**Background**

A polar research team searches Antarctic ice fields for meteorites. People on foot cover little ground and cannot tell a meteorite from a local stone by eye. The team wants an unmanned four-wheeled exploration rover that finds stones and examines them with a spectrometer. It will also serve as a prototype for planetary work.

**Goals**

- Drive at 0.4 m/s or more, climb 15° on firm snow and turn on the spot.
- Keep all four wheels loaded when one stands 0.4 m above the other three. Ground clearance is 0.25 m.
- Work on a track of at least 1.6 m and a wheelbase of at least 1.4 m, then narrow itself to 2.1 m overall width for transport.
- Reach a stone 1.5 m from the arm's mounting and move the sensor vertically by 350 mm, on a rover tilted up to 10°, with 1 kg in reserve for another sensor.
- Read a shaded, lamp-lit spot about 20 mm below the sensor, and check a white reference unaided.
- Carry a 9 kg laser rangefinder, a panoramic camera and an aimed zoom camera with a view over the body.

**Constraints**

- Down to −35 °C, with blown snow and melt water.
- Mass 725 kg.
- On-board supply of 3.5 kW, with a 48 V bus. A working day is 8 hours. The camp has petrol, and topping up is allowed.
- A person ahead of the rover or behind it must be able to stop all motion by hand.
- One rover a year. This is a premium product: reliability far from a workshop counts for more than cost.
- The maker is a field-robotics prototype shop with general machining, fabrication, printing, composites, plastics and electronics. Outside suppliers cover castings, forgings, mouldings, gears, heat treatment, coatings and catalogue components.

# The design

**Loads on broken ice**

The rover weighs 725 × 9.81 = 7.1 kN. The worst static case is standing on two diagonal wheels, at 3.56 kN each. On a 15° slope, with rolling resistance taken as a tenth of the load, the wheels must push 1.84 + 0.69 = 2.53 kN. At a tyre radius of 380 mm that is 240 N m per wheel.

**Wide on the ice, narrow in transport**

The first question is how to have a 1.6 m track inside a 2.1 m transport width. I want each drive inside its wheel, and such a wheel stands out 294 mm from its middle. A fixed chassis would then have a track of 2100 − 588 = 1512 mm, which is too little. Sliding axles would cure that but still need steering motors.

I make each wheel's carrier the coupler of a four-bar linkage instead, with links of 322 and 440 mm. One motion steers the wheel, turns it for a spin on the spot, and draws it in. The track is 1796 mm and the wheelbase 1650 mm when deployed; stowed, the rover is 1.90 m wide.

One drive per side turns a 20-tooth, module 2.5 pinion between two racks, and each rack moves one 600 mm pushrod. The pinion turns 1380°, which gives 602 mm of stroke. By my estimate of the linkage, a rod carries at most 2.4 times the tyre's traction and 3 times its side force. On the slope that is 2.4 × 240/0.38 = 1.5 kN. Two racks at 25 mm radius then ask 76 N m of a reducer rated at 137. Across the slope, 3 × 1.84/4 = 1.4 kN asks 69 N m. With the wheels at their 500 N m peak it is 158 N m, over the rating but within the drive's 250 N m peak.

The vertical hinges run on dry PTFE-lined bushes, because grease stiffens in the cold and collects grit.

**A drive in every wheel**

Shafts from central motors would have to follow wheels that move about 0.4 m as they stow, so each wheel keeps its own motor. An 85 mm frameless motor turns a size 32 strain-wave reducer of 100:1, and a 28/56-tooth pair doubles that. The wheel gets 2 × 137 = 274 N m against 240 needed. At 70% efficiency the motor gives 240/(200 × 0.7) = 1.7 N m of its 1.9. At 76°/s the wheel covers 0.50 m/s.

The drive hangs 126 mm below a fixed 50 mm axle. Its bracket reaches 199 mm from the axle, inside a drum of 237 mm inner radius.

Between −40 °C and the workshop the aluminium drum shrinks about 0.27 mm more than the steel axle over the 391 mm bearing span. A rigidly set pair of taper bearings would loosen by that much, so a disc spring under the wheel nut takes it up.

**Four wheels on the ground without springs**

Six wheels on rocker bogies would climb well, but two more wheel modules add roughly 120 kg. I use four wheels, with two bogies rocking on one cross axle. A bar on an upright pin links them, so the body takes their mean pitch. Each bogie rocks 9° against the body. One bogie can therefore stand at 18° to the other, which lifts one wheel by 1650 × sin 18° = 510 mm.

On two diagonal wheels each bogie pushes the averaging bar with 3.56 × 825/328 = 8.95 kN. The cross axle then bends two ways where it leaves its boss: 3.56 kN × 680 mm upright and 8.95 kN × 259 mm level make 3.35 kN m. On 22.2 cm³ of 42CrMo4 tube that is 151 MPa. Two buffers at 300 mm radius take 14 kN each, and the bar sees 8.95 kN × 176 mm / 17.3 cm³ = 91 MPa. Turned wheels stand up to 0.96 m from the cross axle, which at 788 kg makes about 168 MPa in the axle and 115 in the bar. Quenched and tempered 42CrMo4 yields at 650 MPa and 6061-T6 at 240, so both hold at rest; fatigue is still to be worked out.

**An arm that never lifts itself**

The stretched arm has a weight moment of about 260 N m, which I still have to confirm by weighing. A pitching shoulder would carry all of it. With upright shoulder and elbow axes the motors see only the share due to tilt: at 10°, with the spare kilogram, 45 + 3 = 48 N m. A size 25 reducer rated at 67 N m does that.

The sensor head rides on a separate vertical rack with 422 mm of stroke. Head, rack and spare load weigh about 4 kg, or 40 N, against 200 N at the pinion. The fibre's cone meets its lamp beam 22 mm below the mouth. At the top of the stroke the mouth passes 23 mm over a white PTFE disc fixed ahead of the nose.

**Petrol, heat and electronics in one body**

Eight hours at an assumed mean of 1.5 kW is 12 kWh. Two 24 V, 26 Ah lead batteries hold 1.25 kWh and weigh 36 kg, so batteries alone would cost about 350 kg. I fit a bought 3.5 kW petrol generator and keep the two batteries as a buffer on the 48 V bus.

The generator stands in the nose, ahead of a metal bulkhead. A duct takes its cooling air and exhaust down through the floor, and a drain takes melt water and spilt fuel. A can to keep that fuel off the ice isn't in the model yet. Behind the bulkhead a foam-lined, heated enclosure holds the computers and amplifiers. The bulkhead also carries the mast with the rangefinder and cameras.

**Making one of it**

For one rover a year, nothing justifies dies. Links, carriers and beams are pocketed from 6061-T6 plate. The frame is laser-cut plate and folded 5052 sheet, welded; its two axle bosses are bored in line afterwards, because welding moves them. Hubs and motor housings are turned, and the wheels' gears are hobbed and hardened. Outriggers and hinge blocks are reamed together for their dowels, which keeps the hinges parallel.

The nose has curves that folding cannot make, so it is 3.5 mm ASA formed over one tool. ASA shrinks more than aluminium. I locate the nose at one hole in front and let it slide in slots at the sides, which leave 5.5 mm each way against 4.6 mm of movement.

Motors, reducers, bearings, rails, tyres, sensors and all electronics but the stop-loop board are bought.

**Cables, assembly and service**

Wheel cables run in conduits over the outer links, with slack round the outer hinge. Arm cables come down a strut and loop over each joint; the fibre hangs in a loop that follows the lift.

I build the drives on the bench, then the bogies with their links, and slide these onto the cross axle. The wheels, supply, shells, mast and arm follow in that order. The wheel bearings are set from outside, on the finished wheel. Fuel, oil, plug and filter are reached through the nose hatch.

**Check against the brief**

- Speed: met, 0.50 m/s.
- Slope: to be tested. At 725 kg it asks 240 of 274 N m at the wheel, but grip and the drives' losses in the cold decide it.
- Turn on the spot: met, the wheels reach 53° of toe. Standing 0.71 m out and 0.95 m along, they need atan(0.95/0.71) = 53°.
- One wheel raised: met, 510 mm.
- Clearance: met, 316 mm under the carrier caps' screw heads, with the sensor raised for driving.
- Track, wheelbase and transport width: met at 1796, 1650 and about 1900 mm, the last with the arm folded across the nose.
- Arm: met, with 1.67 m reach, 422 mm of lift, and 48 of 67 N m at 10° with the spare kilogram.
- Reading distance and white reference: met by geometry; optical quality to be tested.
- Views over the body: met, the sensor bar is at 1592 mm and the roof's hood at 1526.
- Rangefinder's 9 kg: met at rest, its plate sees 88 N × 90 mm / 1.11 cm³ = 7 MPa, and even 5052-H32 yields only at about 190.
- Cold: fits are worked out to −40 °C. Engine starting, batteries and the ASA's toughness are to be tested, as is sealing against snow and melt water.
- Mass: missed. My piece-by-piece estimate is 788 kg, to be confirmed on the scales. The slope then asks 261 N m, which is 261/(200 × 0.7) = 1.86 N m of the motors' 1.9 and leaves almost nothing. Before release 63 kg must come out, first from the bogies' plates and the steel racks as far as the diagonal load allows; a higher weight limit alone would leave the slope without reserve.
- Supply: met by the 3.5 kW generator, which carries the climb at the 0.4 m/s asked for but not at full speed. With an assumed 60% from bus to wheel, climbing takes 2.53 × 0.5/0.6 = 2.1 kW. Electronics and heater add about 0.75 kW, and the charger gives 3 kW. At 788 kg the sum is 3.04 kW, and the batteries cover only peaks. The control program must therefore hold the climb to 0.4 m/s, which takes 2.6 kW in all, and the 60% has to be measured.
- Eight-hour day: to be tested, with refuelling.
- Hand stops: met behind the rover, missed ahead of it. Turned for a spin and rocked, the wheels reach 1.36 m from the cross axle. The red button on the tail's panel lies 0.73 m inside that, so a person would have to reach in between the tyres. A 31.75 mm square tube, welded to a plate across the keel's rear end, therefore carries a boxed button out to 1.41 m, at a height of 0.95 m. A push of 200 N there bends the tube with 164 N m, or 52 MPa, where 6061-T6 beside a weld yields at about 115. The panel keeps its own button for whoever works the key. Ahead, the strut's button lies 0.58 m behind the front wheels' reach. The arm sweeps the space before the nose from the ground to the cable loops over its shoulder, at about 1.3 m, so a boom like the tail's would stand in its way. Before release I have to work out a place that is past the front tyres in every steering position, clear of the arm and out of the rangefinder's view. The model doesn't have this change yet, and it still carries the 63 kg that must come out. Reach on a moving rover and stopping distance are to be tested.
- Reliability far from a workshop: not shown. I have yet to work out the lives of reducers, bearings and dry bushes, and from them the spares for the camp, with the reamed pieces as whole sets.
- Cost: not costed.

I accept some awkward points. The nose comes off only after the strut and arm bracket. The reamed bogie pieces are marked sets that cannot be swapped. The lift's one-piece rack stands about 0.1 m above its guide at mid-stroke.

design.py (build123d, millimetres) builds the pieces and their assembly, and ends with product, the parts list, where each made piece names the folder of its shop programs. Its other words: bodies: what moves as one, the first standing still; joins: how the copies of a body hold; joints: a tree, each at 0 in the pose drawn; stops: copies that meet at the end of a range; loops: pins that close a linkage; couples: gears, screws, belts and cables; rolls: how it runs on the floor; cables: drawn only; order: each copy with the way it comes from, and how far; show: about six seconds of the product at work; along: threaded on before the wire is fixed; yearly: how many are made in a year; spec: the ratings, loads, sizes and flows of such a product; drives: what moves each axis; tools: tool points with their payload; tolerances: datums, sizes and fits that matter, by piece. Part 1 of 7:

FILE: design.py
"""The four-wheeled meteorite search rover: x to its left, y to its rear, z up."""

import math
from collections import defaultdict
from functools import cache
from typing import NamedTuple

from build123d import *


# Sheet and plate as the shop stocks them
T1, T2, T3, T5, T6, T8, T10 = 1.52, 2.28, 3.04, 4.76, 6.35, 7.94, 9.53
T13, T16, T19, T22, T25, T38 = 12.7, 15.88, 19.05, 22.2, 25.4, 38.1
LEAD = 0.5  # lead-in chamfer of bores and spigots
SLIP, WIDE_SLIP = 0.04, 0.12  # what comes off a spigot, and off one that goes into a milled seat
PRESS = 0.05  # what is added to a pressed plug
DOWEL_PRESS = 0.03  # a dowel's seat is reamed smaller by as much
BEARING_PRESS, BEARING_PLAY = 0.01, 0.02  # journals m5; housings H7, with retaining compound
FLOAT_PLAY, SHIM_T = 0.04, 0.3  # a motor's rear bearing still slides in its seat at -40 C; the shim under its wave washer
WELD_PLAY = 0.3  # of what goes into a welded piece
EDGE_BREAK = 0.3  # chamfer of the long cut edges that a hand meets; small pieces are tumbled, and what is left is filed or brushed by hand


class Drive(NamedTuple):
    """A strain wave reducer with its frameless motor, brake and encoder; z = 0 is the reducer's seat"""

    name: str
    size: int
    ratio: int
    torque: int
    flange_d: float
    flange_t: float
    pilot_d: float
    pilot_h: float
    spigot_d: float
    mount_r: float
    mount_m: int
    out_d: float
    out_h: float
    out_r: float
    out_m: int
    out_bore: float
    input_d: float
    key: float
    stator_d: float
    stack: float
    gap_d: float
    rotor_bore: float
    case_d: float
    bearing: tuple
    wave: tuple  # the rear bearing's wave washer: diameter, bore, sheet, fitted and free height
    brake_d: float
    brake_l: float
    brake_r: float
    brake_m: int
    lead: tuple
    lead_d: float
    cap_l: float

    @property
    def levels(self):
        """Housing face, front bearing, stack's top and bottom, housing end, brake seat, encoder seat, cap end."""
        face = -self.flange_t
        bearing = face - 8
        top = bearing - self.bearing[2] - 9
        end = top - self.stack - 14
        encoder = end - 12 - self.brake_l
        return face, bearing, top, top - self.stack, end, end - 12, encoder, encoder - self.cap_l

    @property
    def rear_levels(self):
        """Floor of the end shield, wave washer, rear bearing."""
        floor = self.levels[5] + 2.5
        return floor, floor + SHIM_T, floor + SHIM_T + self.wave[3]


LARGE = Drive("Large", size=32, ratio=100, torque=137, flange_d=138, flange_t=20, pilot_d=113, pilot_h=24, spigot_d=100, mount_r=62.5, mount_m=6,
              out_d=80, out_h=30, out_r=25, out_m=8, out_bore=26, input_d=14, key=5, stator_d=85, stack=23, gap_d=63, rotor_bore=51,
              case_d=104, bearing=(17, 35, 10), wave=(34.6, 29, 0.4, 1.7, 3.8), brake_d=76, brake_l=32, brake_r=32, brake_m=4, lead=(0, -32), lead_d=8.5, cap_l=32)
SMALL = Drive("Small", size=25, ratio=160, torque=67, flange_d=107, flange_t=16, pilot_d=86, pilot_h=20, spigot_d=80, mount_r=48, mount_m=5,
              out_d=63, out_h=24, out_r=21, out_m=8, out_bore=20, input_d=10, key=3, stator_d=70, stack=10, gap_d=52, rotor_bore=40,
              case_d=86, bearing=(12, 24, 6), wave=(23.6, 19.5, 0.3, 1.3, 2.7), brake_d=56, brake_l=26, brake_r=23.5, brake_m=3, lead=(21, 0), lead_d=6.5, cap_l=25)


class Clamp(NamedTuple):
    """A cap on a half bore: the offset, thread and length of its two screws, its height and its half width."""

    offset: float
    m: int
    length: float
    top: float
    half: float


AXLE_CLAMP, CARRIER_CLAMP, BAR_CLAMP, CLAMP_GAP = Clamp(36, 8, 60, 47, 45), Clamp(38, 12, 70, 52, 51), Clamp(28, 6, 45, 34, 37), 1
CASE_FLANGE, ENCODER_D, ENCODER_L, ENCODER_BORE, KEY_L, WINDING = 13, 26, 16, 6, 12, 5.5
DRIVE_SOCKET, ARM_SOCKET, SOCKET_FLOOR = (20, 24.5, 23, 26), (16, 20, 17, 18), 4  # M23 and M17 motor sockets: thread, flange, coupling thread, length; the insert's face
ARM_PLUG, LEAD_EXIT = (21, 45), 12  # the M17 plug's diameter, and its end over the socket's seat; the hole for the grommet of a small drive's leads

# Wheel: z runs outward along the axle from the tyre's middle
TYRE_R, TYRE_W, BEAD_Z, LUG_H, PITCHES = 380, 344, 168, 12, 42
WHEEL_X, WHEEL_S = 898, 825
DRUM_R, DISC_R, INNER_RING_R, INNER_RING_BORE = 240, 272, 260, 205
SPACERS, SPACER_L, SPACER_R, SPACER_W, FLANGE_SCREW_R = 18, 69, 256, 25.4, 224
DISC_Z = BEAD_Z + T8 + SPACER_L
INNER_DISC_Z, INNER_HUB_R, INNER_HUB_D = -148, 125, 104
DOME_R, DOME_H, PLATE_R, FITTING_R, FITTING_H = 205, 22, 150, 50, 16
DOME_CLAMPS, DOME_CLAMP = 3, (122, 16)
DOME_Z = DISC_Z + T8
PLATE_Z = DOME_Z + DOME_H
AXLE_D, AXLE_BORE, AXLE_Z, AXLE_CABLE_Z = 50, 34.925, (-260, 241), -60
TAPER_OD, TAPER_W, TAPER_Z, CUP_PRESS, CUP_SHOULDER = 80, 20, (-150, 241), 0.05, 69  # bearings 32010 back to back: z of the cones' large faces; the cups turn, so their seats are P7
SEAL_ID, SEAL_OD, SEAL_W, SEAL_Z = 62, 85, 8, -168  # radial shaft seal
BEARING_WASHER, STUB_THREAD, STUB_Z, STUB_PIN = (72, 4.5), (35, 1.5), (195, 260), (10, 45, 210)  # diameter, thickness; thread, pitch; ends; spring pin and its z
STUB_COLLAR, STUB_RELIEF, TAB_SLOT = 2, (32.5, 3.15), (6, 22, 255)  # thickness; diameter, width; width, length and middle
WHEEL_NUT, TAB_WASHER = (52, 8, 5, 2), (44, 57, 1.25)  # KM 7: diameter, height, width and depth of its slots; MB 7: ring, tabs, thickness
DISC_SPRING, SPRING_FREE, SPRING_SET = (71, 36, 2), 4.6, 3.3  # DIN 2093 C 71: 4.4 kN as set, which the drum's 0.3 of shrinkage in the cold hardly changes
HUB_D, HUB_SPIGOT, HUB_SCREW_R, HUB_Z = 140, 98, 60, 215
INNER_HUB_Z = INNER_DISC_Z + 1  # the hub's seat is faced and bored after welding
DISC_DOWEL = (6, 16)  # two of them keep the outer hub in line with the inner one
WHEEL_MODULE, PINION_TEETH, GEAR_TEETH, GEAR_W, PINION_W = 3, 28, 56, 22, 26
DRIVE_DROP, DRIVE_Z, STEADY_Z = WHEEL_MODULE * (PINION_TEETH + GEAR_TEETH) / 2, 159.5, 81.5  # the gear comes to the pinion's middle as the preload draws the outer hub in
AXLE_DOWEL, DOWEL_REACH = (12, 30), 8  # carries the drive's reaction into the axle's wall, and out of it into the carrier
BEAD_SQUEEZE, VALVE_R, AIR_D, AIR_Z = 1, 185, 6.6, INNER_DISC_Z + T10 + T19 / 2

# Four-bar of one wheel in plan, as (x, distance from the cross axle)
HINGE_A, HINGE_B, HINGE_C, HINGE_K = (290, 735), (805, 100), (612, 735), (623, 500)
INNER_Z, OUTER_Z, LINK_RELIEF = 565, 710, 35  # the outer link passes under the nose at full rock, and its lower edge over the tyre
INNER_L, OUTER_L = math.dist(HINGE_A, HINGE_C), math.dist(HINGE_B, HINGE_K)
HALF = T38 / 2
BLOCK_H, BLOCK_LAP, BLOCK_L, BLOCK_PITCH = 170, 30, 68, 34
PIN_D, PIN_M, PIN_L, PIN_HEAD, PIN_THREAD = 20, 16, 70, (30, 14), 22  # ISO 7379 shoulder screw
PIN_SEAT = BLOCK_H / 2 - 40  # the shoulder is sunk, so that the thread's neck takes no bending
BUSH_WALL, EAR, END_PLAY = 1.5, 26, 0.25  # all bushes are steel strip lined with bronze and PTFE, and run dry: 28 MPa at most in the hinges
BUSH_D, HINGE_WASHER, FORK_PLAY = PIN_D + 2 * BUSH_WALL, (36, 2), 0.15  # the bushes' flanges turn on stainless washers that are bonded to the blocks
BUSH_ROOM = HINGE_WASHER[1] + FORK_PLAY + BUSH_WALL
FORK_Z = BLOCK_H / 2 + BUSH_ROOM
LINK_H, FORK_DEPTH, POCKET_DEPTH, RIB = 2 * (FORK_Z + EAR), 32, 13, 14
CARRIER_X = HINGE_C[0] + BLOCK_LAP + HALF
CARRIER_CAPS = 2  # side by side; the axle's seat runs on under them, in a boss that stands out toward the wheel
AXLE_SEAT = CARRIER_CAPS * T38
CONDUIT_D, CLIP_AT = 18, 0.72
CARRIER_CLIP_AT = (645, 716)  # on the carrier's inner face, it keeps the conduit from the tyre and from both links: distance from the cross axle, height

# Bogie
PIVOT_Z, PIVOT_D, PIVOT_HALF, ROCK = 600, 76.2, 525, 9  # 3 inch tube, with bushes and collars in inch sizes
PIVOT_JOURNAL = PIVOT_D - 0.14  # the cross axle as ground: with its chrome it still runs free in the bushes at -40 C
PIVOT_BUSH, PIVOT_BUSH_L, PIVOT_WASHER = 80.96, 25.4, (104, 4)  # each bush stands out, and centres its thrust washer
BEAM_X, BEAM_HALF, BEAM_Z, BEAM_POCKET = HINGE_A[0] - BLOCK_LAP - HALF, HINGE_A[1] - HALF, (465, 680), 16
RIGGER_HALF = HINGE_B[1] - BLOCK_LAP - T10
ROOT_X, POST_X, END_X = BEAM_X + HALF + T25 / 2, 483, HINGE_B[0] - HALF - T25 / 2
END_Z, POST_TOP, RIGGER_DOWEL = (OUTER_Z - 105, OUTER_Z + 105), 956, (8, 20)
END_DOWEL, END_DOWEL_Z, CENTRE_DOWEL_Z = (12, 28), 88, 73  # on two diagonal wheels each takes 12 kN in an outrigger side and 19 kN in the centre block: 110 MPa on its hole
STEER_X, STEER_Y, STEER_Z, STEER_PLATE_HALF = 191, -145, 550 - T25, 80  # the drive is let up into the beam, so that it ends near the wheel axles' height
RACK_MODULE, STEER_TEETH, STEER_SQUARE, RACK_TEETH, RACK_W, RAIL_OFF, ROD_OFF = 2.5, 20, 18, 83, 50.8, 50.5, 48
STEER_JOURNAL = 25
STEER_BUSH_D = STEER_JOURNAL + 2 * BUSH_WALL
STEER_R, RACK_PITCH = RACK_MODULE * STEER_TEETH / 2, math.pi * RACK_MODULE
RACK_MESH = 54.5 * RACK_PITCH
RACK_DECK_Z, RACK_DECK_HALF = BEAM_Z[1] + T10, (66, 690)
RAIL_W, RAIL_H, RAIL_L, RAIL_PITCH, RAIL_MID, CARRIAGE, CARRIAGE_HOLES = 20, 17.5, 1020, 60, (-80, -15), (44, 77.5, 30), (16, 18)  # size 20 profile rail
RACK_Z = RACK_DECK_Z + CARRIAGE[2]
RACK_TOP = RACK_Z + T19
# In every steering position a pushrod carries at most 2.4 times the tyre's traction and 3 times its side force: 3.1 kN at a wheel's peak torque
ROD_P, ROD_L, ROD_D, ROD_X = (572, 512), 600, 19.05, STEER_X + ROD_OFF
ROD_S = ROD_P[1] - math.sqrt(ROD_L**2 - (ROD_P[0] - ROD_X) ** 2)
ROD_SPACER, BRIDGE_T, BRIDGE_W, LUG_Z = 5, 16, 92, OUTER_Z + 2 * BLOCK_PITCH
ROD_END, BAR_END = (12, 16, 32, 54), (20, 16, 35, 12)  # ISO 12240 rod end: bore, ball width, head, length; plain bearing GE 20: bore, ball width, ring, its width
ROD_GRIP = ROD_SPACER + ROD_END[1]
LUG_T = 2 * (LUG_Z - RACK_TOP - ROD_GRIP - ROD_SPACER)  # the front pushrod hangs under its lug, the rear one stands on it
BRIDGE_H = LUG_T + ROD_GRIP + ROD_SPACER
PIN_Y, BRIDGE_Y = RACK_MESH - ROD_S - STEER_Y, RACK_MESH - ROD_S + STEER_Y  # along the rack
CARRIAGES = {-1: (BRIDGE_Y - 42, PIN_Y), 1: (70, BRIDGE_Y - 42, BRIDGE_Y + 42)}  # one under the front rack's pin, and two under the rear rack's bridge
# Pinion angle from the turn on the spot to stowed: 1900 wide
STEER_RANGE = (-450, 930)
RACK_COVER, RACK_COVER_Y = (61, 9.5), (-735, 490)  # width and lips; its ends, which clear the nose deck with the buffers squeezed
COVER_POST, COVER_POST_YS, RAIL_STRIP = (6, 60, 10), (-660, -420, -200, -90, 190, 460), (14, 0.3)  # standoff: thread, height, stud; the strip over a rail's screws
BAR_Z, BAR_HALF, BAR_EDGE, BAR_PIN_L, DOWEL_DEPTH, BUFFER, BUFFER_X = 928, 462, 32, 100, 60, (60, 20, 24), 300  # averaging bar
BALL_X = POST_X - T25 / 2 + BAR_END[3] / 2

# Body
SEAM_Y, TAIL_Y, NOSE_Y, DECK_Z, RIM_X, SKIRT_Z = -170, 600, -877, 985, 900, (964, 992)
ROOF_X, ROOF_Z, ROOF_FALL, ROOF_R = 545, 1440, 2.6, 50
SIDE_SLOPE = math.degrees(math.atan2(ROOF_Z - SKIRT_Z[1], RIM_X - ROOF_X))
KEEL_X, KEEL_LOW, TUB_X, TUB_Z, TUB_Y = 115, 510, 350, 890, (-570, 580)
TUB_RELIEF = (0.4, 150, 20)  # in the nose deck, beside the tub's stiff end: room a side, length, run-out; behind it the walls are clamped in or out to fit
FLOOR_Z, NOSE_PLATE_X, NOSE_PLATE_Z = TUB_Z + T3, 218, (766, 850)
DROOP, NOSE_WALL, CREASE_R, SKIRT_R, DRAFT = 10.2, 3.5, 60, 20, 3
NOSE_FOOT, NOSE_SIDE_Z = [(1012, 110), (345, -730)], (-30, 480)
NOSE_SHOULDER = [(517, 110), (452, -84), (398, -255), (318, -422), (190, -586), (55, -730)]
NOSE_LINE = [(-724, -30), (-475, 237), (-255, 370), (110, 441)]  # y, z along the middle
NOSE_RIM, NOSE_SKIRT, STRIP_W, RIM_PITCH = [(886, 0), (338, -688, 130)], -18, 25, 45
# At -40 C the nose shrinks by 0.44% toward its one locating hole, in the middle of its front: 1 at the ends of the front row, and 4.6 along and 1.2 across the side rows
STRIP_PLAY, STRIP_SPACER, NOSE_FLOAT = 0.4, (7, 4), 10.5  # the strips stand on spacers; the front row's holes
NOSE_GAP, RIM_SLOT, SLOT_CUTTER = 2, (18, 7.6), 32  # between the skirt and the deck's sides; the side rows' slots, which a disc cutter makes
NOTCH, HATCH, HATCH_AT = (178, -160), (212, 205), 306
BROW_SCREWS = (68, 10)  # the two screws over the hatch: half their span, and degrees round the brow
FILLER_AT, FILLER_Z = (-45, -300), (88, 120, 150)  # the generator's filler stands 45 behind the hatch; heights of its neck, spill bowl and mouth
ROOF_HOOD, ROOF_HOOD_AT, SIDE_HOOD, SIDE_HOOD_AT = (140, 480, 90), (280, 320), (370, 300, 50), (115, 290)
BOX, BOX_Y, ISOLATOR, BATTERY, BATTERY_AT = (940, 500, 290), 318, (40, 30), (166, 350, 135), (600, 340)
MASTER, EARTH_AT = (50, 50, 45), (315, -230)  # battery switch and earth stud
# Key, reset and a second stop button are worked from behind the rover, where the tyres stay 590 apart in every steering position
PANEL, PANEL_Z, PANEL_WINDOW, PANEL_PORT = (250, 70), 926, (196, 54), (-170, 35)  # their leads rise through the port in the deck
CONTROL_D, CONTROL_L, CONTROL_NUT, CONTROLS = 22, 35, (26, 2.5), {"Battery switch": 62, "Reset button": 0, "Tail stop button": -62}
# The tail boom carries a stop button past the rear wheels, which reach back to 1358 when they are turned and rocked
BOOM_Z, BOOM_L, BOOM_PLATE, BOOM_GLAND, BOOM_TIES = 830, 850, 45, 160, (150, 375, 600)  # height, length, its plate's half height; x of its cable's grommet; ties along it
BOX_Z = DECK_Z + ISOLATOR[1] + T6
GENERATOR, GENERATOR_Y, BRACE_X, BRACE_D = (560, 350, 345), -372, 318, 31.75
EXHAUST_D, EXHAUST_WALL, EXHAUST_END, LOUVRES = 38.1, 1.5, 770, (7, 24)  # pipe, its mouth's height; count and pitch of the air slots on each side
DUCT_D, DUCT_Z, AIR_OUTLET = 152.4, (540, FLOOR_Z + 22), (130, 24)  # takes the generator's cooling air and exhaust out under the keel
INTAKE, INTAKE_AT = (180, 11), (470, -132)  # the generator's air slots lie in the nose deck's wings, outside the racks and above any water
DRAIN, DRAIN_AT, DRAIN_Z = (25.4, 1.5), (-85, -550), (570, FLOOR_Z)  # melt water and spilt fuel leave the tub under the keel, between the bogies
DRAIN_HOLE, DRAIN_HOLE_YS = 11, (-145, 550)  # behind the bulkhead the tub drains at both ends into the keel, and the keel at its lowest point
RIB_H, DECK_BEAM_Y, DECK_HALF = 130, 130, RIM_X - 40  # they carry the deck's wings
LINER, GLAND_PLATE_H, VENT, VENT_AT, BOX_FAN_AT = T13, 115, (150, 124, 12), (-90, 200), (-320, 100)  # the enclosure's insulation, fixed front, filter and fan
BATTEN_W, RIVET_D, RIVET_ROWS, SHELL_HANDLE = 25, 4, ((17, 45, 45), (7, 525, 480)), (160, 45, 165)  # rivets: count, and height up the slope ahead and behind; handle: span, height, its middle up the slope
GPS, GPS_AT = (90, 22), (-250, 560)  # flat antenna on the roof
BOARD, BOARD_AT, STANDOFF = (120, 80, 1.6), (-170, -170), 10

# Mast
CHEEK_X, CHEEK_Y, CHEEK_TOP = 135, -280, 1645
BAR_D, BAR_X, SENSOR_Y, SENSOR_Z = 38.1, (-660, 735), -215, 1592
SCANNER, SCANNER_TILT, SCANNER_BEND_Z = (275, 130, 245), 10, 1578
TRUSS_X, TRUSS_W, TRUSS_H, PANO_Y = 52, 110, 228, -62
PANO_D, PANO_H, GLASS_D, GLASS_H, MIRROR_D, PANO_RIB = 100, 190, 63.5, 102, 76, (16, 14, 148)  # rib: width, foot and top
SADDLE_H, PAN_X, PAN_SADDLES, WHIP_X = 36, 622, (570, 674), -245
PAN, TILT, TILT_H, CAMERA_UP, CAMERA_D, CAMERA_L = -19, 39, 78, 108, 114.3, 345
PAN_RANGE, TILT_RANGE = (-159, 159), (-31, 47)
ANTENNA_D, ANTENNA_L, WHIP_L = 21.9, 810, 850

# Arm
BRACKET_Y = NOSE_Y - 2 * T19
BARREL_D, BARREL_BORE, SHOULDER_BARREL, ELBOW_BARREL, LID_SEAT, COVER_T = 125, 108, 192, 135, 3, 8
BARREL_SEAT, YOKE_PIN_SUNK = 109, 10  # the seats of lid and cover are bored after welding, so that the yoke's pin runs in line with the reducer
COVER_SPIGOT, COVER_LEAD, WEEP_D = 5, 0.8, 3.5  # each barrel has a weep hole at its lowest point
COVER_RING, RING_GROOVE = (106, 1.5), (106.6, 2, 1.2)  # O-ring of the elbow's cover, squeezed by a fifth; its groove's floor, width and land
SADDLE, SADDLE_OUT = (104, 94), 82.5
SHOULDER_AT, SHOULDER_Z, ELBOW_Z, UPPER_Z, FORE_Z = (-340, BRACKET_Y - SADDLE_OUT), 1102, 920, 1000, 785
UPPER_L, FORE_L, UPPER_D, FORE_D, TUBE_WALL = 840, 765, 95.25, 88.9, 3.175
UPPER_HEADING, FORE_HEADING, SHOULDER_RANGE, ELBOW_RANGE = -135, -38, (-25, 135), (-187, 80)
YOKE_HALF, YOKE_L, SOCKET_X, SOCKET_H, CHEEK_BACK = 63.5, 112, (180, 250), 110, 58
FOOT_NOSE = 22  # the yoke's foot is cut back round its bush, and passes the shoulder's plug by 6 at both ends of the range
YOKE_TOP = SHOULDER_Z + SMALL.out_h
YOKE_LOW = SHOULDER_Z + LID_SEAT - SHOULDER_BARREL - COVER_T - BUSH_ROOM
NECK_H, FORE_BLOCK, FORE_BLOCK_H = 22, 114.3, 132
FORE_TOP = ELBOW_Z - SMALL.out_h - NECK_H
WRIST_L, WRIST_HALF, WRIST_Z, WRIST_ARCH, WRIST_WALL = 90, 80, (-145, 62), 22, 10
GUIDE_X, GUIDE_Y, GUIDE_Z, LIFT_AT, LIFT_FACE = (8, 82), (128, 196), (-116, 38), (36, -88), 163
LIFT_MODULE, LIFT_TEETH, LIFT_MESH, LIFT_WINDOW = 1.5, 20, 52.5, 44
LIFT_RANGE = (-212, 210)  # down, the cone's mouth is 2 over level ice, which is 20 below its working height; up, it is 23 over the white reference
LIFT_RAIL, LIFT_RAIL_FOOT, LIFT_RAIL_PITCH, LIFT_CARRIAGE = (12, 8, 475), 5, 25, (27, 45, 13)  # size 12 profile rail on the upright's back; its carriage stays at the guide's foot
LIFT_RACK_TEETH = 102  # in one length, so that it stands 105 above its guide
LIFT_R, LIFT_PITCH = LIFT_MODULE * LIFT_TEETH / 2, math.pi * LIFT_MODULE
LIFT_X, LIFT_Y = LIFT_AT[0] + LIFT_R - LIFT_MODULE + T19 / 2, GUIDE_Y[1] - 0.3 - T19 / 2
HEAD_TOP = LIFT_AT[1] - LIFT_MESH * LIFT_PITCH
HEAD, HEAD_Y, HEAD_WALL, CONE_Y, CONE_D, CONE_H = (64, 112, 146), 168, 8, 160, 105, 90
STRUT_ENDS, STRUT = ((-262, NOSE_Y - T19 + T6, 1172), (-25, CHEEK_Y - T5 - T6, 1492)), (101.6, 38.1)
TARGET_POST, TARGET_Z, TARGET_L, TARGET_HEADING = 31.75, 378, 470, -134

PITCH = {3: 0.5, 4: 0.7, 5: 0.8, 6: 1.0, 8: 1.25, 10: 1.5, 12: 1.75, 16: 2.0}
TAP_DRILL = {3: 2.5, 4: 3.3, 5: 4.2, 6: 5.0, 8: 6.8, 10: 8.5, 12: 10.2, 16: 14.0}
CLEARANCE = {3: 3.4, 4: 4.5, 5: 5.5, 6: 6.6, 8: 9.0, 10: 11.0, 12: 13.5, 16: 17.5}
CAP_HEAD = {3: 5.5, 4: 7.0, 5: 8.5, 6: 10.0, 8: 13.0, 10: 16.0, 12: 18.0}
COUNTERBORE = {3: 7.0, 4: 8.5, 5: 9.5, 6: 11.5, 12: 20.0}
LOCK_NUT, CLINCH_HOLE = {4: (7, 3.2, 5), 6: (10, 5.2, 7)}, 6.4  # ISO 10511: across flats, hexagon's height, height; hole of a clinch nut M5
SOCKET_THREAD = {12: 1.0, 16: 1.5, 20: 1.5}  # fine threads of the circular sockets
CAP, BUTTON = "ISO4762", "ISO7380"
X, Y, Z = Vector(1, 0, 0), Vector(0, 1, 0), Vector(0, 0, 1)
STANDING, HANGING = (Align.CENTER, Align.CENTER, Align.MIN), (Align.CENTER, Align.CENTER, Align.MAX)
CUT = Mode.SUBTRACT


def ring(r, count, z=0.0, start=0.0):
    return [(r * math.cos(a), r * math.sin(a), z) for a in (math.radians(start + 360 * k / count) for k in range(count))]


def grid(xs, ys, zs):
    return [(x, y, z) for x in xs for y in ys for z in zs]


def both(v, about=0.0):
    return about - v, about + v


def frame(origin, x_dir, z_dir):
    return Location(Plane(origin, x_dir, z_dir))


def facing(origin, z_dir):
    return Location(Plane(origin, z_dir=z_dir))


def spot(place, *point):
    return (place * Pos(*point)).position


def heading(at, way=Z):
    return spot(at, *way) - at.position


def outline(corners, plane=Plane.XY):
    """A sketch through corners (x, y) or (x, y, corner radius)."""
    area = sum(a[0] * b[1] - b[0] * a[1] for a, b in zip(corners, [*corners[1:], corners[0]]))
    with BuildSketch(plane) as sketch:
        Polygon(*[c[:2] for c in corners[:: 1 if area > 0 else -1]], align=None)
        for c in corners:
            if len(c) > 2:
                fillet(sketch.vertices().sort_by_distance((c[0], c[1], 0))[0], c[2])
    return sketch.sketch


def mirrored(corners):
    return [*corners, *[(-c[0], *c[1:]) for c in corners[::-1] if c[0]]]


def rounded(corners, radius):
    return [(*c[:2], radius) for c in corners]


def oblong(xs, ys, radius=0.0):
    corners = [(xs[0], ys[0]), (xs[1], ys[0]), (xs[1], ys[1]), (xs[0], ys[1])]
    return rounded(corners, radius) if radius else corners


def section(steps):
    """The half section of a turned piece through (diameter, z) or (diameter, z, chamfer)."""
    with BuildSketch(Plane.XZ) as sketch:
        Polygon(*[(s[0] / 2, s[1]) for s in steps], align=None)
        for s in steps:
            if len(s) > 2:
                chamfer(sketch.vertices().sort_by_distance((s[0] / 2, s[1], 0))[0], s[2])
    return sketch.sketch


def sleeve(bore, d, z0, z1, lead=LEAD):
    return section([(bore, z0, lead), (d, z0, lead), (d, z1, lead), (bore, z1, lead)] if lead else [(bore, z0), (d, z0), (d, z1), (bore, z1)])


def block(xs, ys, zs, mode=Mode.ADD):
    with Locations((min(xs), min(ys), min(zs))):
        Box(abs(xs[1] - xs[0]), abs(ys[1] - ys[0]), abs(zs[1] - zs[0]), align=Align.MIN, mode=mode)


def rod(d, start, end, mode=Mode.ADD):
    way = Vector(end) - Vector(start)
    with Locations(facing(start, way)):
        Cylinder(d / 2, way.length, align=STANDING, mode=mode)


def holes(d, points, way=Z, reach=60):
    """Holes through the points, reach to each side."""
    with Locations(*[facing(p, way) for p in points]):
        Cylinder(d / 2, 2 * reach, mode=CUT)


def gear_outline(module, teeth, plane=Plane.XY, phase=0.0):
    """Involute teeth of 20 degrees with a backlash of 0.05 modules."""
    pitch_r = module * teeth / 2
    base, root, tip = pitch_r * math.cos(math.radians(20)), pitch_r - 1.25 * module, pitch_r + module
    roll = lambda r: math.sqrt(max((r / base) ** 2 - 1, 0)) - math.acos(min(base / r, 1))
    half = lambda r: (math.pi / 2 - 0.05) / teeth + roll(pitch_r) - roll(r)
    at = lambda r, a: (r * math.cos(a), r * math.sin(a))
    radii = [root + (tip - root) * k / 5 for k in range(6)]
    with BuildSketch(plane) as sketch:
        with BuildLine():
            for k in range(teeth):
                mid, step = math.radians(phase) + 2 * math.pi * k / teeth, 2 * math.pi / teeth
                for side in (-1, 1):
                    Spline([at(r, mid + side * half(r)) for r in radii])
                ThreePointArc(at(tip, mid - half(tip)), at(tip, mid), at(tip, mid + half(tip)))
                ThreePointArc(at(root, mid + half(root)), at(root, mid + step / 2), at(root, mid + step - half(root)))
        make_face()
    return sketch.sketch


def rack_outline(module, teeth, width):
    """Pitch line on x = 0, teeth toward -x, a gap at each half pitch along y."""
    pitch, slope = math.pi * module, math.tan(math.radians(20))
    gap = lambda x: pitch / 4 + 0.025 * module - x * slope
    flanks = [(x, (k + 0.5) * pitch + side * gap(x)) for k in range(teeth) for side, x in ((-1, -module), (-1, 1.25 * module), (1, 1.25 * module), (1, -module))]
    return outline([(-module, 0), *flanks, (-module, teeth * pitch), (width - module, teeth * pitch), (width - module, 0)])


class Bolts(NamedTuple):
    """A pattern of screws: each seat is the face under a head, z out of the work; grip is what they pass before their thread bites.

    Every screw without a lock nut goes in with medium thread locker.
    """

    m: int
    length: float
    grip: float
    seats: list
    kind: str = CAP
    sunk: float = 0.0

    def moved(self, *places):
        return self._replace(seats=[place * seat for place in places for seat in self.seats])


def bolts(m, length, grip, points, out, kind=CAP, sunk=0.0):
    return Bolts(m, length, grip, [facing(p, out) for p in points], kind, sunk)


def clear(*patterns, at=Location()):
    """Clearance holes and counterbores, in a piece that is placed at 'at'."""
    for b in patterns:
        with Locations(*[at.inverse() * seat * Pos(0, 0, 0.5) for seat in b.seats]):
            Cylinder(CLEARANCE[b.m] / 2, b.grip + 1, align=HANGING, mode=CUT)
        if b.sunk:
            with Locations(*[at.inverse() * seat for seat in b.seats]):
                Cylinder(COUNTERBORE[b.m] / 2, b.sunk + 1, align=STANDING, mode=CUT)


def tap(*patterns, at=Location(), through=0.0):
    """Tapped holes two pitches deeper than the screws reach, drilled two pitches deeper again; or right through that thickness."""
    for b in patterns:
        deep = 1 + (through + 1 if through else b.length - b.grip + 2 * PITCH[b.m])
        with Locations(*[at.inverse() * seat * Pos(0, 0, 1 - b.grip) for seat in b.seats]):
            Cylinder(b.m / 2, deep, align=HANGING, mode=CUT)
            if not through:
                Cylinder(TAP_DRILL[b.m] / 2, deep + 2 * PITCH[b.m], align=HANGING, mode=CUT)


def motor_bolts(d):
    """Screws of one drive: into its mount, housing to reducer, cap, brake, encoder."""
    face, _, _, _, end, brake, encoder, _ = d.levels
    grip, large = d.flange_t + CASE_FLANGE, d is LARGE
    return (bolts(d.mount_m, 45 if large else 40, grip, ring(d.mount_r, 6, -grip), -Z),
            bolts(d.mount_m, 25 if large else 20, CASE_FLANGE, ring(d.mount_r, 2, -grip, 90), -Z),
            bolts(4, 25, 15, ring((d.stator_d + d.case_d) / 4, 4, end - 15, 45), -Z),
            bolts(d.brake_m, 45 if large else 35, d.brake_l, ring(d.brake_r, 3, encoder, 60), -Z),
            bolts(3, 20, ENCODER_L, ring(9.5, 2, encoder - ENCODER_L, 90), -Z))


def output_bolts(d, length, grip):
    return bolts(d.out_m, length, grip, ring(d.out_r, 6, d.out_h + grip), Z)


def outlet(d):
    """Where the leads leave the motor's cap sideways: through a large drive's socket, or on their way to the socket in a small one's barrel."""
    return facing((d.brake_d / 2 + 1.5, 0, d.levels[6] - (15 if d is LARGE else 10)), X)


def clamp_bolts(clamp, z):
    """Two screws that draw a cap on the +y side toward its half bore."""
    return bolts(clamp.m, clamp.length, clamp.top + CLAMP_GAP, grid(both(clamp.offset), [clamp.top], [z]), Y)


# Places and screws of a wheel
WHEEL_DRIVE = Pos(0, -DRIVE_DROP, DRIVE_Z)
SPACER_BOLTS = bolts(6, 85, T8 + SPACER_L, ring(SPACER_R, SPACERS, DOME_Z), Z)
CLAMP_PLACES = [Rot(0, 0, 360 * k / DOME_CLAMPS + 10) * Pos(0, 0, DOME_Z) for k in range(DOME_CLAMPS)]
DOME_CLAMP_BOLTS = bolts(6, 25, T8 + 9, [ring(FLANGE_SCREW_R, 1, 9, 180 * side / SPACERS)[0] for side in (-1, 1)], Z, sunk=DOME_CLAMP[1] - 9)
FLANGE_BOLTS = bolts(6, 16, T8, [p for k, p in enumerate(ring(FLANGE_SCREW_R, SPACERS, DOME_Z)) if k % (SPACERS / DOME_CLAMPS) > 1], Z, BUTTON)
INNER_HUB_BOLTS = bolts(8, 20, 10, ring(105, 6, INNER_HUB_Z - 10), -Z, BUTTON)
OUTER_HUB_BOLTS = bolts(8, 20, T8, ring(HUB_SCREW_R, 6, DOME_Z, 30), Z)
GEAR_BOLTS = bolts(8, 35, GEAR_W, ring(HUB_SCREW_R, 6, HUB_Z - GEAR_W), -Z)
PINION_BOLTS = output_bolts(LARGE, 40, PINION_W)
PLATE_BOLTS = bolts(4, 12, T3 + T2, ring(135, 6, PLATE_Z + T3, 30), Z, BUTTON)
FITTING_BOLTS = bolts(4, 16, T3 + 4, ring((HUB_SPIGOT + TAPER_OD) / 4, 4, PLATE_Z + T3 + 4, 45), Z)
DISC_DOWELS = [Pos(p) for p in ring(FLANGE_SCREW_R, 2, DISC_Z - DISC_DOWEL[1] + T8 - LEAD, 90)]
SPRING_Z = TAPER_Z[1] + BEARING_WASHER[1]
STUB_RELIEF_Z = (AXLE_Z[1] + STUB_COLLAR, AXLE_Z[1] + STUB_COLLAR + STUB_RELIEF[1])
STUB_PIN_AT = frame((0, 0, STUB_PIN[2]), Z, X)
BRACKET_BOLTS = clamp_bolts(AXLE_CLAMP, T22 / 2)
VALVE_AT = Pos(VALVE_R, 0, INNER_DISC_Z) * Rot(180, 0, 0)
DOWEL_UP, DOWEL_DOWN = (facing((0, way * (AXLE_D / 2 - DOWEL_REACH), 0), Y * way) for way in (1, -1))

# Places and screws of the left side; the right side is the same, turned half round. end is -1 ahead and 1 behind.
ENDS = (-1, 1)
BLOCK_BOLTS = bolts(12, 45, T38 - 13, grid([BLOCK_LAP + HALF], [13 - HALF], [k * BLOCK_PITCH for k in range(-2, 3)]), -Y, sunk=13)
CENTRE_BOLTS = bolts(12, 45, T38 - 13, grid(both(44, HINGE_B[1]), [13 - HALF], [(k + 0.5) * BLOCK_PITCH for k in range(-2, 2)]), -Y, sunk=13)
BLOCK_DOWELS = [facing((BLOCK_LAP + HALF, HALF - RIGGER_DOWEL[1] / 2, z), Y) for z in both(1.5 * BLOCK_PITCH)]  # they keep the four hinges of a corner parallel
CENTRE_DOWELS = [facing((HINGE_B[1], HALF - END_DOWEL[1] / 2, z), Y) for z in both(CENTRE_DOWEL_Z)]


def hinge_place(hinge, end):
    """A hinge block: x runs from its pin to its screws, whose heads look along -y."""
    (x, s), z, along, heads = {"A": (HINGE_A, INNER_Z, -X, Y * end), "B": (HINGE_B, OUTER_Z, Y * -end, X),
                               "C": (HINGE_C, INNER_Z, X, Y * end), "K": (HINGE_K, OUTER_Z, Y * end, -X)}[hinge]
    return frame((x, end * s, z), along, heads.cross(along))


def carrier_place(end):
    return frame((CARRIER_X, end * WHEEL_S, TYRE_R), Y * -end, X * -end)


def lug_place(end):
    """y runs toward the wheel, and z toward the pushrod's ball."""
    return frame((ROD_P[0], end * ROD_P[1], LUG_Z), X, Z * end)


def link_bushes(length):
    """Their flanges lie inside the forks."""
    return [facing((x, 0, end * FORK_Z), Z * -end) for x in (0, length) for end in ENDS]


def rack_place(end):
    return Pos(STEER_X, STEER_Y, RACK_Z) * Rot(0, 0, 90 + 90 * end) * Pos(STEER_R, -RACK_MESH, 0)


def rail_place(end):
    return Pos(STEER_X - end * RAIL_OFF, RAIL_MID[end > 0], RACK_DECK_Z)


BEAM_AT, ROOT_AT, POST_AT, END_AT = (Pos(x, 0, PIVOT_Z) for x in (BEAM_X, ROOT_X, POST_X, END_X))
RACK_DECK_AT, STEER_DRIVE, BRIDGE_AT = Pos(STEER_X, 0, BEAM_Z[1]), Pos(STEER_X, STEER_Y, STEER_Z), Pos(ROD_X, ROD_S, RACK_TOP)
STEER_BUSH_AT, BAR_BUSH_AT, YOKE_BUSH_AT = Pos(0, STEER_Y, T10), facing((0, 0, -T25 / 2), -Z), Pos(0, 0, T16)  # in rack deck, averaging bar and yoke foot
LUG_SEAT, LUG_ROW = HINGE_K[0] - HALF - ROD_P[0], HINGE_K[1] + BLOCK_LAP + HALF - ROD_P[1]
LUG_BOLTS = bolts(12, 80, 16 + T38, grid([LUG_SEAT - 16], (LUG_ROW, LUG_ROW + 40), [0]), -X)
CARRIER_CAP_BOLTS = clamp_bolts(CARRIER_CLAMP, 0).moved(Rot(0, 0, 180))
CARRIER_CAP_PLACES = {end: [Pos(0, 0, -end * k * T38) for k in range(CARRIER_CAPS)] for end in ENDS}
ROOT_BOLTS = bolts(10, 45, T25, grid([ROOT_X + T25 / 2], both(42), (522, 660)), X)
RIGGER_HOLES = [*[(ROOT_X, z) for z in (492, 552, 630)], *[(POST_X, z) for z in (556, 665, 735)], *[(END_X, OUTER_Z + k * BLOCK_PITCH) for k in range(-2, 3)]]
RIGGER_BOLTS = [bolts(10, 25, T10, [(x, end * (RIGGER_HALF + T10), z) for x, z in RIGGER_HOLES], Y * end, BUTTON) for end in ENDS]
RIGGER_DOWELS = [[facing((x, end * (RIGGER_HALF - RIGGER_DOWEL[1] + T10), z), Y * end) for x, z in ((ROOT_X, 522), (ROOT_X, 660), (POST_X, 600), (POST_X, 700))] for end in ENDS]  # they keep the two pivot bushes in line
END_DOWELS = [[facing((END_X, end * (RIGGER_HALF - END_DOWEL[1] + T10), z), Y * end) for z in both(END_DOWEL_Z, OUTER_Z)] for end in ENDS]
STEER_PLATE_BOLTS = bolts(8, 40, T25, grid(both(9, BEAM_X), both(STEER_PLATE_HALF - 11, STEER_Y), [STEER_Z]), -Z)
STEER_SHAFT_BOLTS = output_bolts(LARGE, 25, 12)
PINION_BOLT = bolts(6, 16, 3, [(0, 0, T19 + 3)], Z)
COVER_POST_BOLTS = bolts(COVER_POST[0], COVER_POST[2], 0, grid([0], COVER_POST_YS, [-COVER_POST[1]]), Z)
RACK_COVER_BOLTS = bolts(COVER_POST[0], 12, T1, grid([0], COVER_POST_YS, [T1]), Z, BUTTON)
RACK_COVER_AT = Pos(STEER_X, 0, RACK_DECK_Z + COVER_POST[1])
RACK_DECK_BOLTS = bolts(6, 12, T10 - 6.3, grid(both(11, BEAM_X), range(-615, 600, 2 * RAIL_PITCH), [RACK_DECK_Z - 6.3]), Z, sunk=6.3)
RAIL_BOLTS = bolts(5, 16, RAIL_H - 8.5, grid([0], [k * RAIL_PITCH for k in range(-8, 9)], [RAIL_H - 8.5]), Z, sunk=8.5)
CARRIAGE_BOLTS = bolts(5, 16, 10.5, grid(*map(both, CARRIAGE_HOLES), [10.5]), Z, sunk=T19 - 10.5)
CARRIAGE_PLACES = {end: [Pos(RAIL_OFF - STEER_R, y, 0) for y in ys] for end, ys in CARRIAGES.items()}
RAIL_STOP_YS = [STEER_Y + RACK_MESH - y - math.radians(angle) * STEER_R + way * (CARRIAGE[1] / 2 + 12) for y, angle, way in zip(CARRIAGES[1][::2], STEER_RANGE, (1, -1))]
RAIL_STOPS = bolts(10, 16, 0, grid([STEER_X - RAIL_OFF + 18.5], map(round, RAIL_STOP_YS), [RACK_DECK_Z]), Z)  # their heads stand 4 past the ends of the stroke
BRIDGE_BOLTS = bolts(10, 70, BRIDGE_H, grid([-ROD_OFF - RAIL_OFF], (-34, 0, 34), [BRIDGE_H]), Z)
LOW_ROD_BOLT = bolts(12, 35, ROD_GRIP, [(0, 0, ROD_GRIP)], Z)
LUG_ROD_BOLT = bolts(12, 45, ROD_GRIP, [(0, 0, LUG_T / 2 + ROD_GRIP)], Z)
BRIDGE_ROD_BOLT = LOW_ROD_BOLT._replace(kind=BUTTON).moved(Pos(0, 0, BRIDGE_H))  # its low head passes under the tub with the buffers squeezed
CLIP_BOLT = bolts(6, 12, 2, [(0, 0, 2)], Z, BUTTON)
CLIP_PLACE = Pos(CLIP_AT * OUTER_L, 0, LINK_H / 2)
CARRIER_CLIPS = {end: frame((CARRIER_X - HALF, end * CARRIER_CLIP_AT[0], CARRIER_CLIP_AT[1]), Z * end, -X) for end in ENDS}
RIGGER_CLIPS = [frame((452, end * (RIGGER_HALF + T10), 620), Z * -end, Y * end) for end in ENDS]
BOSS_AT = frame((KEEL_X, 0, PIVOT_Z), Y, X)
PIVOT_PLACES = (facing((BEAM_X - HALF, 0, PIVOT_Z), X), facing((POST_X + T25 / 2, 0, PIVOT_Z), -X))
BOSS_SPIGOT, BOSS_L, BOSS_SET_SCREWS = 96, BEAM_X - HALF - PIVOT_WASHER[1] - END_PLAY - KEEL_X, (45, 75)

# Places and screws of the body
SIDES = (Location(), Rot(0, 0, 180))
NOSE_AT = Pos(0, SEAM_Y - 5, DECK_Z + 9) * Rot(DROOP, 0, 0)
ROOF_AT = Pos(0, SEAM_Y, ROOF_Z) * Rot(-ROOF_FALL, 0, 0)
SIDE_AT = Pos(RIM_X, SIDE_HOOD_AT[0], SKIRT_Z[1]) * Rot(0, SIDE_SLOPE, 0) * Pos(-SIDE_HOOD_AT[1], 0, 0) * Rot(0, 0, 90)
NOSE_RISE = math.degrees(math.atan2(NOSE_LINE[1][1] - NOSE_LINE[0][1], NOSE_LINE[1][0] - NOSE_LINE[0][0]))

HATCH_PLACE = Pos(0, *NOSE_LINE[0]) * Rot(NOSE_RISE, 0, 0) * Pos(0, HATCH_AT, NOSE_WALL)
BROW_CHORD = Vector(*NOSE_LINE[2]) - Vector(*NOSE_LINE[1])
BROW_R = BROW_CHORD.length / 2 / math.sin(math.radians(NOSE_RISE) - math.atan2(BROW_CHORD.Y, BROW_CHORD.X))
BROW_PLACE = Pos(0, *NOSE_LINE[1]) * Rot(NOSE_RISE, 0, 0) * Pos(0, 0, -BROW_R)  # on its axis; z runs out to where it starts
DECK_AT, TUB_AT, BULKHEAD_AT, BOX_AT = Pos(0, 0, DECK_Z - T3), Pos(0, 0, TUB_Z), Pos(0, SEAM_Y, DECK_Z), Pos(0, BOX_Y, BOX_Z)
SHELL_AT, GENERATOR_AT = Pos(0, SEAM_Y, DECK_Z), Pos(0, GENERATOR_Y, FLOOR_Z + ISOLATOR[1])
SLOPE_PLACES = [frame((side * RIM_X, 0, SKIRT_Z[1]), Y * side, Vector(side * math.sin(math.radians(SIDE_SLOPE)), 0, math.cos(math.radians(SIDE_SLOPE)))) for side in ENDS]  # y runs up the slope
BATTEN_Y = (SEAM_Y + 25, TAIL_Y - 25)
BATTEN_PLACES = [[slope * Pos(side * sum(BATTEN_Y) / 2, (ahead + behind) / 2, 0) * Rot(0, 0, side * math.degrees(math.atan2(behind - ahead, BATTEN_Y[1] - BATTEN_Y[0])))
                  for side, slope in zip(ENDS, SLOPE_PLACES)] for _, ahead, behind in RIVET_ROWS]
RIVET_POINTS = [grid([(BATTEN_Y[1] - BATTEN_Y[0] - BATTEN_W) * (k / (count - 1) - 0.5) for k in range(count)], [0], [0]) for count, _, _ in RIVET_ROWS]
RIVET_PLACES = [[place * Pos(p) for places, points in zip(BATTEN_PLACES, RIVET_POINTS) for place in [places[k]] for p in points] for k in range(2)]
SHELL_HANDLE_PLACES = [slope * Pos(side * (SEAM_Y + 35), SHELL_HANDLE[2], 0) * Rot(0, 0, 90) for side, slope in zip(ENDS, SLOPE_PLACES)]
SHELL_HANDLE_BOLTS = bolts(5, 10, T1, grid(both(SHELL_HANDLE[0] / 2), [0], [-T1]), -Z, BUTTON)
GPS_PLACE = ROOF_AT * Pos(*GPS_AT, 0)
SKIRT_BOLTS = [bolts(4, 10, T1, grid([side * RIM_X], range(-135, 580, 50), [973]), X * side, BUTTON) for side in ENDS]
RIM_CORNERS = [Vector(*c[:2]) for c in mirrored(NOSE_RIM)]
SIDE_STRIP, FRONT_STRIP = 17, 11  # screws


def strip_place(a, b, count, shift):
    """On the outside of the nose's skirt between two corners of its rim: x along it, z out of it."""
    along = (b - a).normalized()
    return frame((a + b) / 2 + along * shift, along, Z.cross(along)) * Rot(DRAFT, 0, 0) * Pos(0, T10 / 2, NOSE_WALL + STRIP_PLAY), count


def strip_bolts(count):
    gap = NOSE_GAP * (count == SIDE_STRIP)
    return bolts(4, 16 if gap else 12, NOSE_WALL + T1 + STRIP_PLAY + gap, grid([RIM_PITCH * (k - (count - 1) / 2) for k in range(count)], [0], [T1]), Z, BUTTON)


RIM_SIDE, STRIP_SHIFT = RIM_CORNERS[0] - RIM_CORNERS[1], 25
STRIPS = [strip_place(a, b, *size) for a, b, size in zip(RIM_CORNERS, RIM_CORNERS[1:], ((SIDE_STRIP, -STRIP_SHIFT), (FRONT_STRIP, 0), (SIDE_STRIP, STRIP_SHIFT)))]
NOSE_BOLTS = [strip_bolts(count).moved(place) for place, count in STRIPS]
SPACER_PLACES = [[seat * Pos(0, 0, -T1 - STRIP_SPACER[1] - NOSE_GAP * (count == SIDE_STRIP)) for seat in pattern.seats] for pattern, (_, count) in zip(NOSE_BOLTS, STRIPS)]
SLOT_STANDOFF = math.sqrt(SLOT_CUTTER**2 - RIM_SLOT[0] ** 2) / 2  # of the cutter's axis from the skirt's inside
SLOT_PLACES = [frame(spot(seat, 0, 0, -T1 - STRIP_PLAY - NOSE_WALL), Vector(heading(seat).X, heading(seat).Y), Z) * Pos(SLOT_STANDOFF, 0, 0.1) for pattern in NOSE_BOLTS[::2] for seat in pattern.seats]
BROW_BOLTS = bolts(4, 10, NOSE_WALL, grid(both(BROW_SCREWS[0]), [0], [BROW_R + NOSE_WALL]), Z, BUTTON).moved(BROW_PLACE * Rot(-BROW_SCREWS[1], 0, 0))
HATCH_BOLTS = bolts(3, 6, T2, grid(both(HATCH[0] / 2 - 14), both(HATCH[1] / 2 - 14), [T5 + T2]), Z, BUTTON)
HANDLE_BOLTS = bolts(4, 10, T2, grid(both(48), [-72], [T5]), -Z, BUTTON)
SIDE_FRAME_BOLTS = bolts(4, 10, T1, grid(both(SIDE_HOOD[0] / 2 - 18), both(SIDE_HOOD[1] / 2 - 18), [-T1]), -Z, BUTTON)
FAN_AT = ROOF_AT * Pos(*ROOF_HOOD_AT, 0)
FAN, FAN_BORE = (120, 38), 112
FAN_BOLTS = bolts(4, 45, FAN[1] + T1, grid(both(52.5), both(52.5), [-T1 - FAN[1]]), -Z)
BOX_FAN, VENT_PLACE = Pos(*BOX_FAN_AT, BOX[2] - T1) * Rot(180, 0, 0), frame((BOX[0] / 2, *VENT_AT), Y, X)
RING_POINTS = grid(both(RIM_X - T1 - T19 / 2), (-150, 530), [DECK_Z - T3 - T19])
GENERATOR_FEET, BOX_FEET = grid(both(250), both(140), [0]), grid(both(445), both(226), [-T6 - ISOLATOR[1]])
BOX_COVER_BOLTS = bolts(5, 8, T1, grid(both(BOX[0] / 2 + 12), (-180, 0, 180), [T1]), Z, BUTTON)
BOARD_HOLES = grid(both(BOARD[0] / 2 - 6), both(BOARD[1] / 2 - 6), [0])
BOARD_PLUGS, BOARD_PLUG_Y = (-36, -12, 12, 36), -30
BOARD_BOLT = bolts(3, 6, BOARD[2], [(0, 0, STANDOFF + BOARD[2])], Z)
DRIVE_LANES = {"rear": (420, 580, 0), "front": (370, 580, -50), "steering": (320, 400, -100)}  # x of the amplifier; x and y of the grommet in the deck
GLAND_POINTS = [(side * x, y, DECK_Z) for side in ENDS for _, x, y in DRIVE_LANES.values()]
AMPLIFIERS = [side * lane[0] for side in ENDS for lane in DRIVE_LANES.values()]
SUPPLY_X, SIGNAL_X, ARM_X, BOX_GLAND_Z, MAST_PORT, MAINS_Z = 15, 85, 240, 70, (60, 1365), 150
GLAND_D, LOOM_D, PORT_D = 26, 50, 70  # holes for grommets
MAST_LEADS = [(d, 14 * (k % 3 - 1), 14 * (k // 3) - 7) for k, d in enumerate((7, 6, 7, 6, 6, 4))]  # diameter, and place in the port
ARM_LEADS = [(d, 11 * (k - 2), 0) for k, d in enumerate((6, 8, 8, 5, 8))]
GLAND_PLATE_AT = frame((0, T1 + 0.2 + T3 - BOX[1] / 2, 0), X, -Y)
UNITS = {  # bought electronics: size, places on the enclosure's plate
    "Card cage": ((240, 230, 240), [(-320, 102)]), "Computer": ((110, 230, 200), [(-135, 102), (-15, 102)]), "Spectrometer": ((200, 230, 130), [(330, 102)]),
    "Navigation unit": ((70, 160, 70), [(90, 102)]), "Radio modem": ((70, 160, 50), [(180, 102)]),
    "Servo amplifier": ((40, 130, 110), [(x, -130) for x in AMPLIFIERS]), "Arm amplifier": ((110, 130, 100), [(ARM_X, -130)]),
    "Converter": ((70, 130, 60), [(145, -130)]), "Fuse block": ((70, 130, 95), [(SUPPLY_X, -130)]), "Contactor": ((60, 60, 95), [(-70, -180), (-70, -84)]),
    "Safety relay": ((45, 110, 100), [(-268, -130)]), "Heater": ((120, 40, 30), [(-170, -70)])}
RECTIFIER = (260, 80, 100)
ON_DECK = {"Battery": (BATTERY, [Pos(side * BATTERY_AT[0], BATTERY_AT[1], DECK_Z) for side in ENDS]), "Rectifier": (RECTIFIER, [Pos(0, -103, DECK_Z)])}
REAR_END_AT = Pos(0, TUB_Y[1] + T3, TUB_Z)
PANEL_AT = frame((0, TUB_Y[1] + 2 * T3, PANEL_Z), -X, Y)  # its face; z runs to the rear
PANEL_BOLTS = bolts(5, 10, T3, grid(both(PANEL[0] / 2 - 13), both(PANEL[1] / 2 - 13), [0]), Z, BUTTON)
PANEL_NUTS = [PANEL_AT * seat * Pos(0, 0, -2 * T3) * Rot(180, 0, 0) for seat in PANEL_BOLTS.seats]
EARTH_BOLT = bolts(6, 12, T3, [(*EARTH_AT, TUB_Z)], -Z)


def foot_bolts(size):
    return bolts(5, 10, 3, grid([0], both(size[1] / 2 + 8), [3]), Z)


CLINCH_POINTS = [spot(seat, 0, 0, -3 - T3) for size, places in ON_DECK.values() for seat in foot_bolts(size).moved(*places).seats]


# Places and screws of the mast
CHEEK_PLACES = [frame((side * CHEEK_X, SENSOR_Y, SENSOR_Z), -Z, X) for side in ENDS]
CHEEK_BOLTS = bolts(8, 20, T5, grid(both(CHEEK_X), [SEAM_Y + T5], (1315, 1360, 1405)), Y)
BAR_CAP_BOLTS = clamp_bolts(BAR_CLAMP, 0)
SCANNER_PLATE_AT = Pos(0, CHEEK_Y, SCANNER_BEND_Z)
SCANNER_PLATE_BOLTS = bolts(6, 16, T5, grid(both(CHEEK_X), [CHEEK_Y - T5], (1462, 1535)), -Y)
SCANNER_AT = SCANNER_PLATE_AT * Pos(0, -2.5 * T5, 0) * Rot(SCANNER_TILT, 0, 0) * Pos(0, 1.5 * T5, 0)
SCANNER_BOLTS = bolts(8, 16, T5, grid(both(85), [T5], (110, 210)), Y)
MAST_TOP_AT = Pos(0, PANO_Y, CHEEK_TOP)
MAST_TOP_BOLTS = bolts(6, 20, T8, grid(both(CHEEK_X), (-268, -242), [CHEEK_TOP + T8]), Z)
PANO_AT = MAST_TOP_AT * Pos(0, 0, T8 + TRUSS_H + T6)
PANO_BOLTS = bolts(4, 16, T6, ring(45, 4, -T6, 45), -Z)
PANO_CAMERA_BOLTS = bolts(4, 12, T6, grid([0], both(18), [-T6]), -Z)
SADDLE_PLACES = [frame((x, SENSOR_Y, SENSOR_Z), Y, -X) for x in (WHIP_X, *PAN_SADDLES)]
PAN_PLATE_AT = Pos(PAN_X, SENSOR_Y, SENSOR_Z + SADDLE_H)
PAN_PLATE_BOLTS = bolts(6, 16, T6, grid([x - PAN_X for x in PAN_SADDLES], [0], [T6]), Z)
PAN_BASE_BOLTS = bolts(5, 12, T6, grid(both(20), both(26), [0]), -Z)
PAN_AT = PAN_PLATE_AT * Pos(0, 0, T6)
PAN_HEAD_AT = PAN_AT * Rot(0, 0, PAN)
TILT_AT = PAN_HEAD_AT * Pos(0, 0, TILT_H) * Rot(TILT, 0, 0)
CAMERA_AT = TILT_AT * frame((0, 50, CAMERA_UP), X, -Y)  # z runs along the lens
PLATFORM_Z = 44
CAMERA_BOLTS = bolts(5, 12, 4, grid(both(28), both(35), [PLATFORM_Z - 4]), -Z)
CAMERA_SPIGOT = 12
CAMERA_CAP_BOLTS = bolts(4, 25, CAMERA_SPIGOT + 4, grid(both(18), [0], [-CAMERA_L / 2 - 4]), -Z)
CAMERA_BACK_BOLTS = bolts(3, 10, TUBE_WALL + WELD_PLAY / 2, [(CAMERA_D / 2, 0, (CAMERA_SPIGOT - CAMERA_L) / 2)], X, BUTTON).moved(*[Rot(0, 0, angle) for angle in (30, 150, 270)])

# Places and screws of the arm
BRACKET_AT = Pos(0, BRACKET_Y, NOSE_PLATE_Z[0])
NOSE_PLATE_BOLTS = bolts(8, 30, T19, grid((-185, -140, 140, 185), [NOSE_Y], (790, 830)), Y)
SHOULDER_DRIVE = Pos(*SHOULDER_AT, SHOULDER_Z) * Rot(0, 0, 90)
SHOULDER_SADDLES = [SHOULDER_DRIVE * Pos(0, 0, LID_SEAT - SHOULDER_BARREL / 2 + k * SADDLE[1] / 2) for k in ENDS]
SADDLE_HOLES = (both(43), both(40))
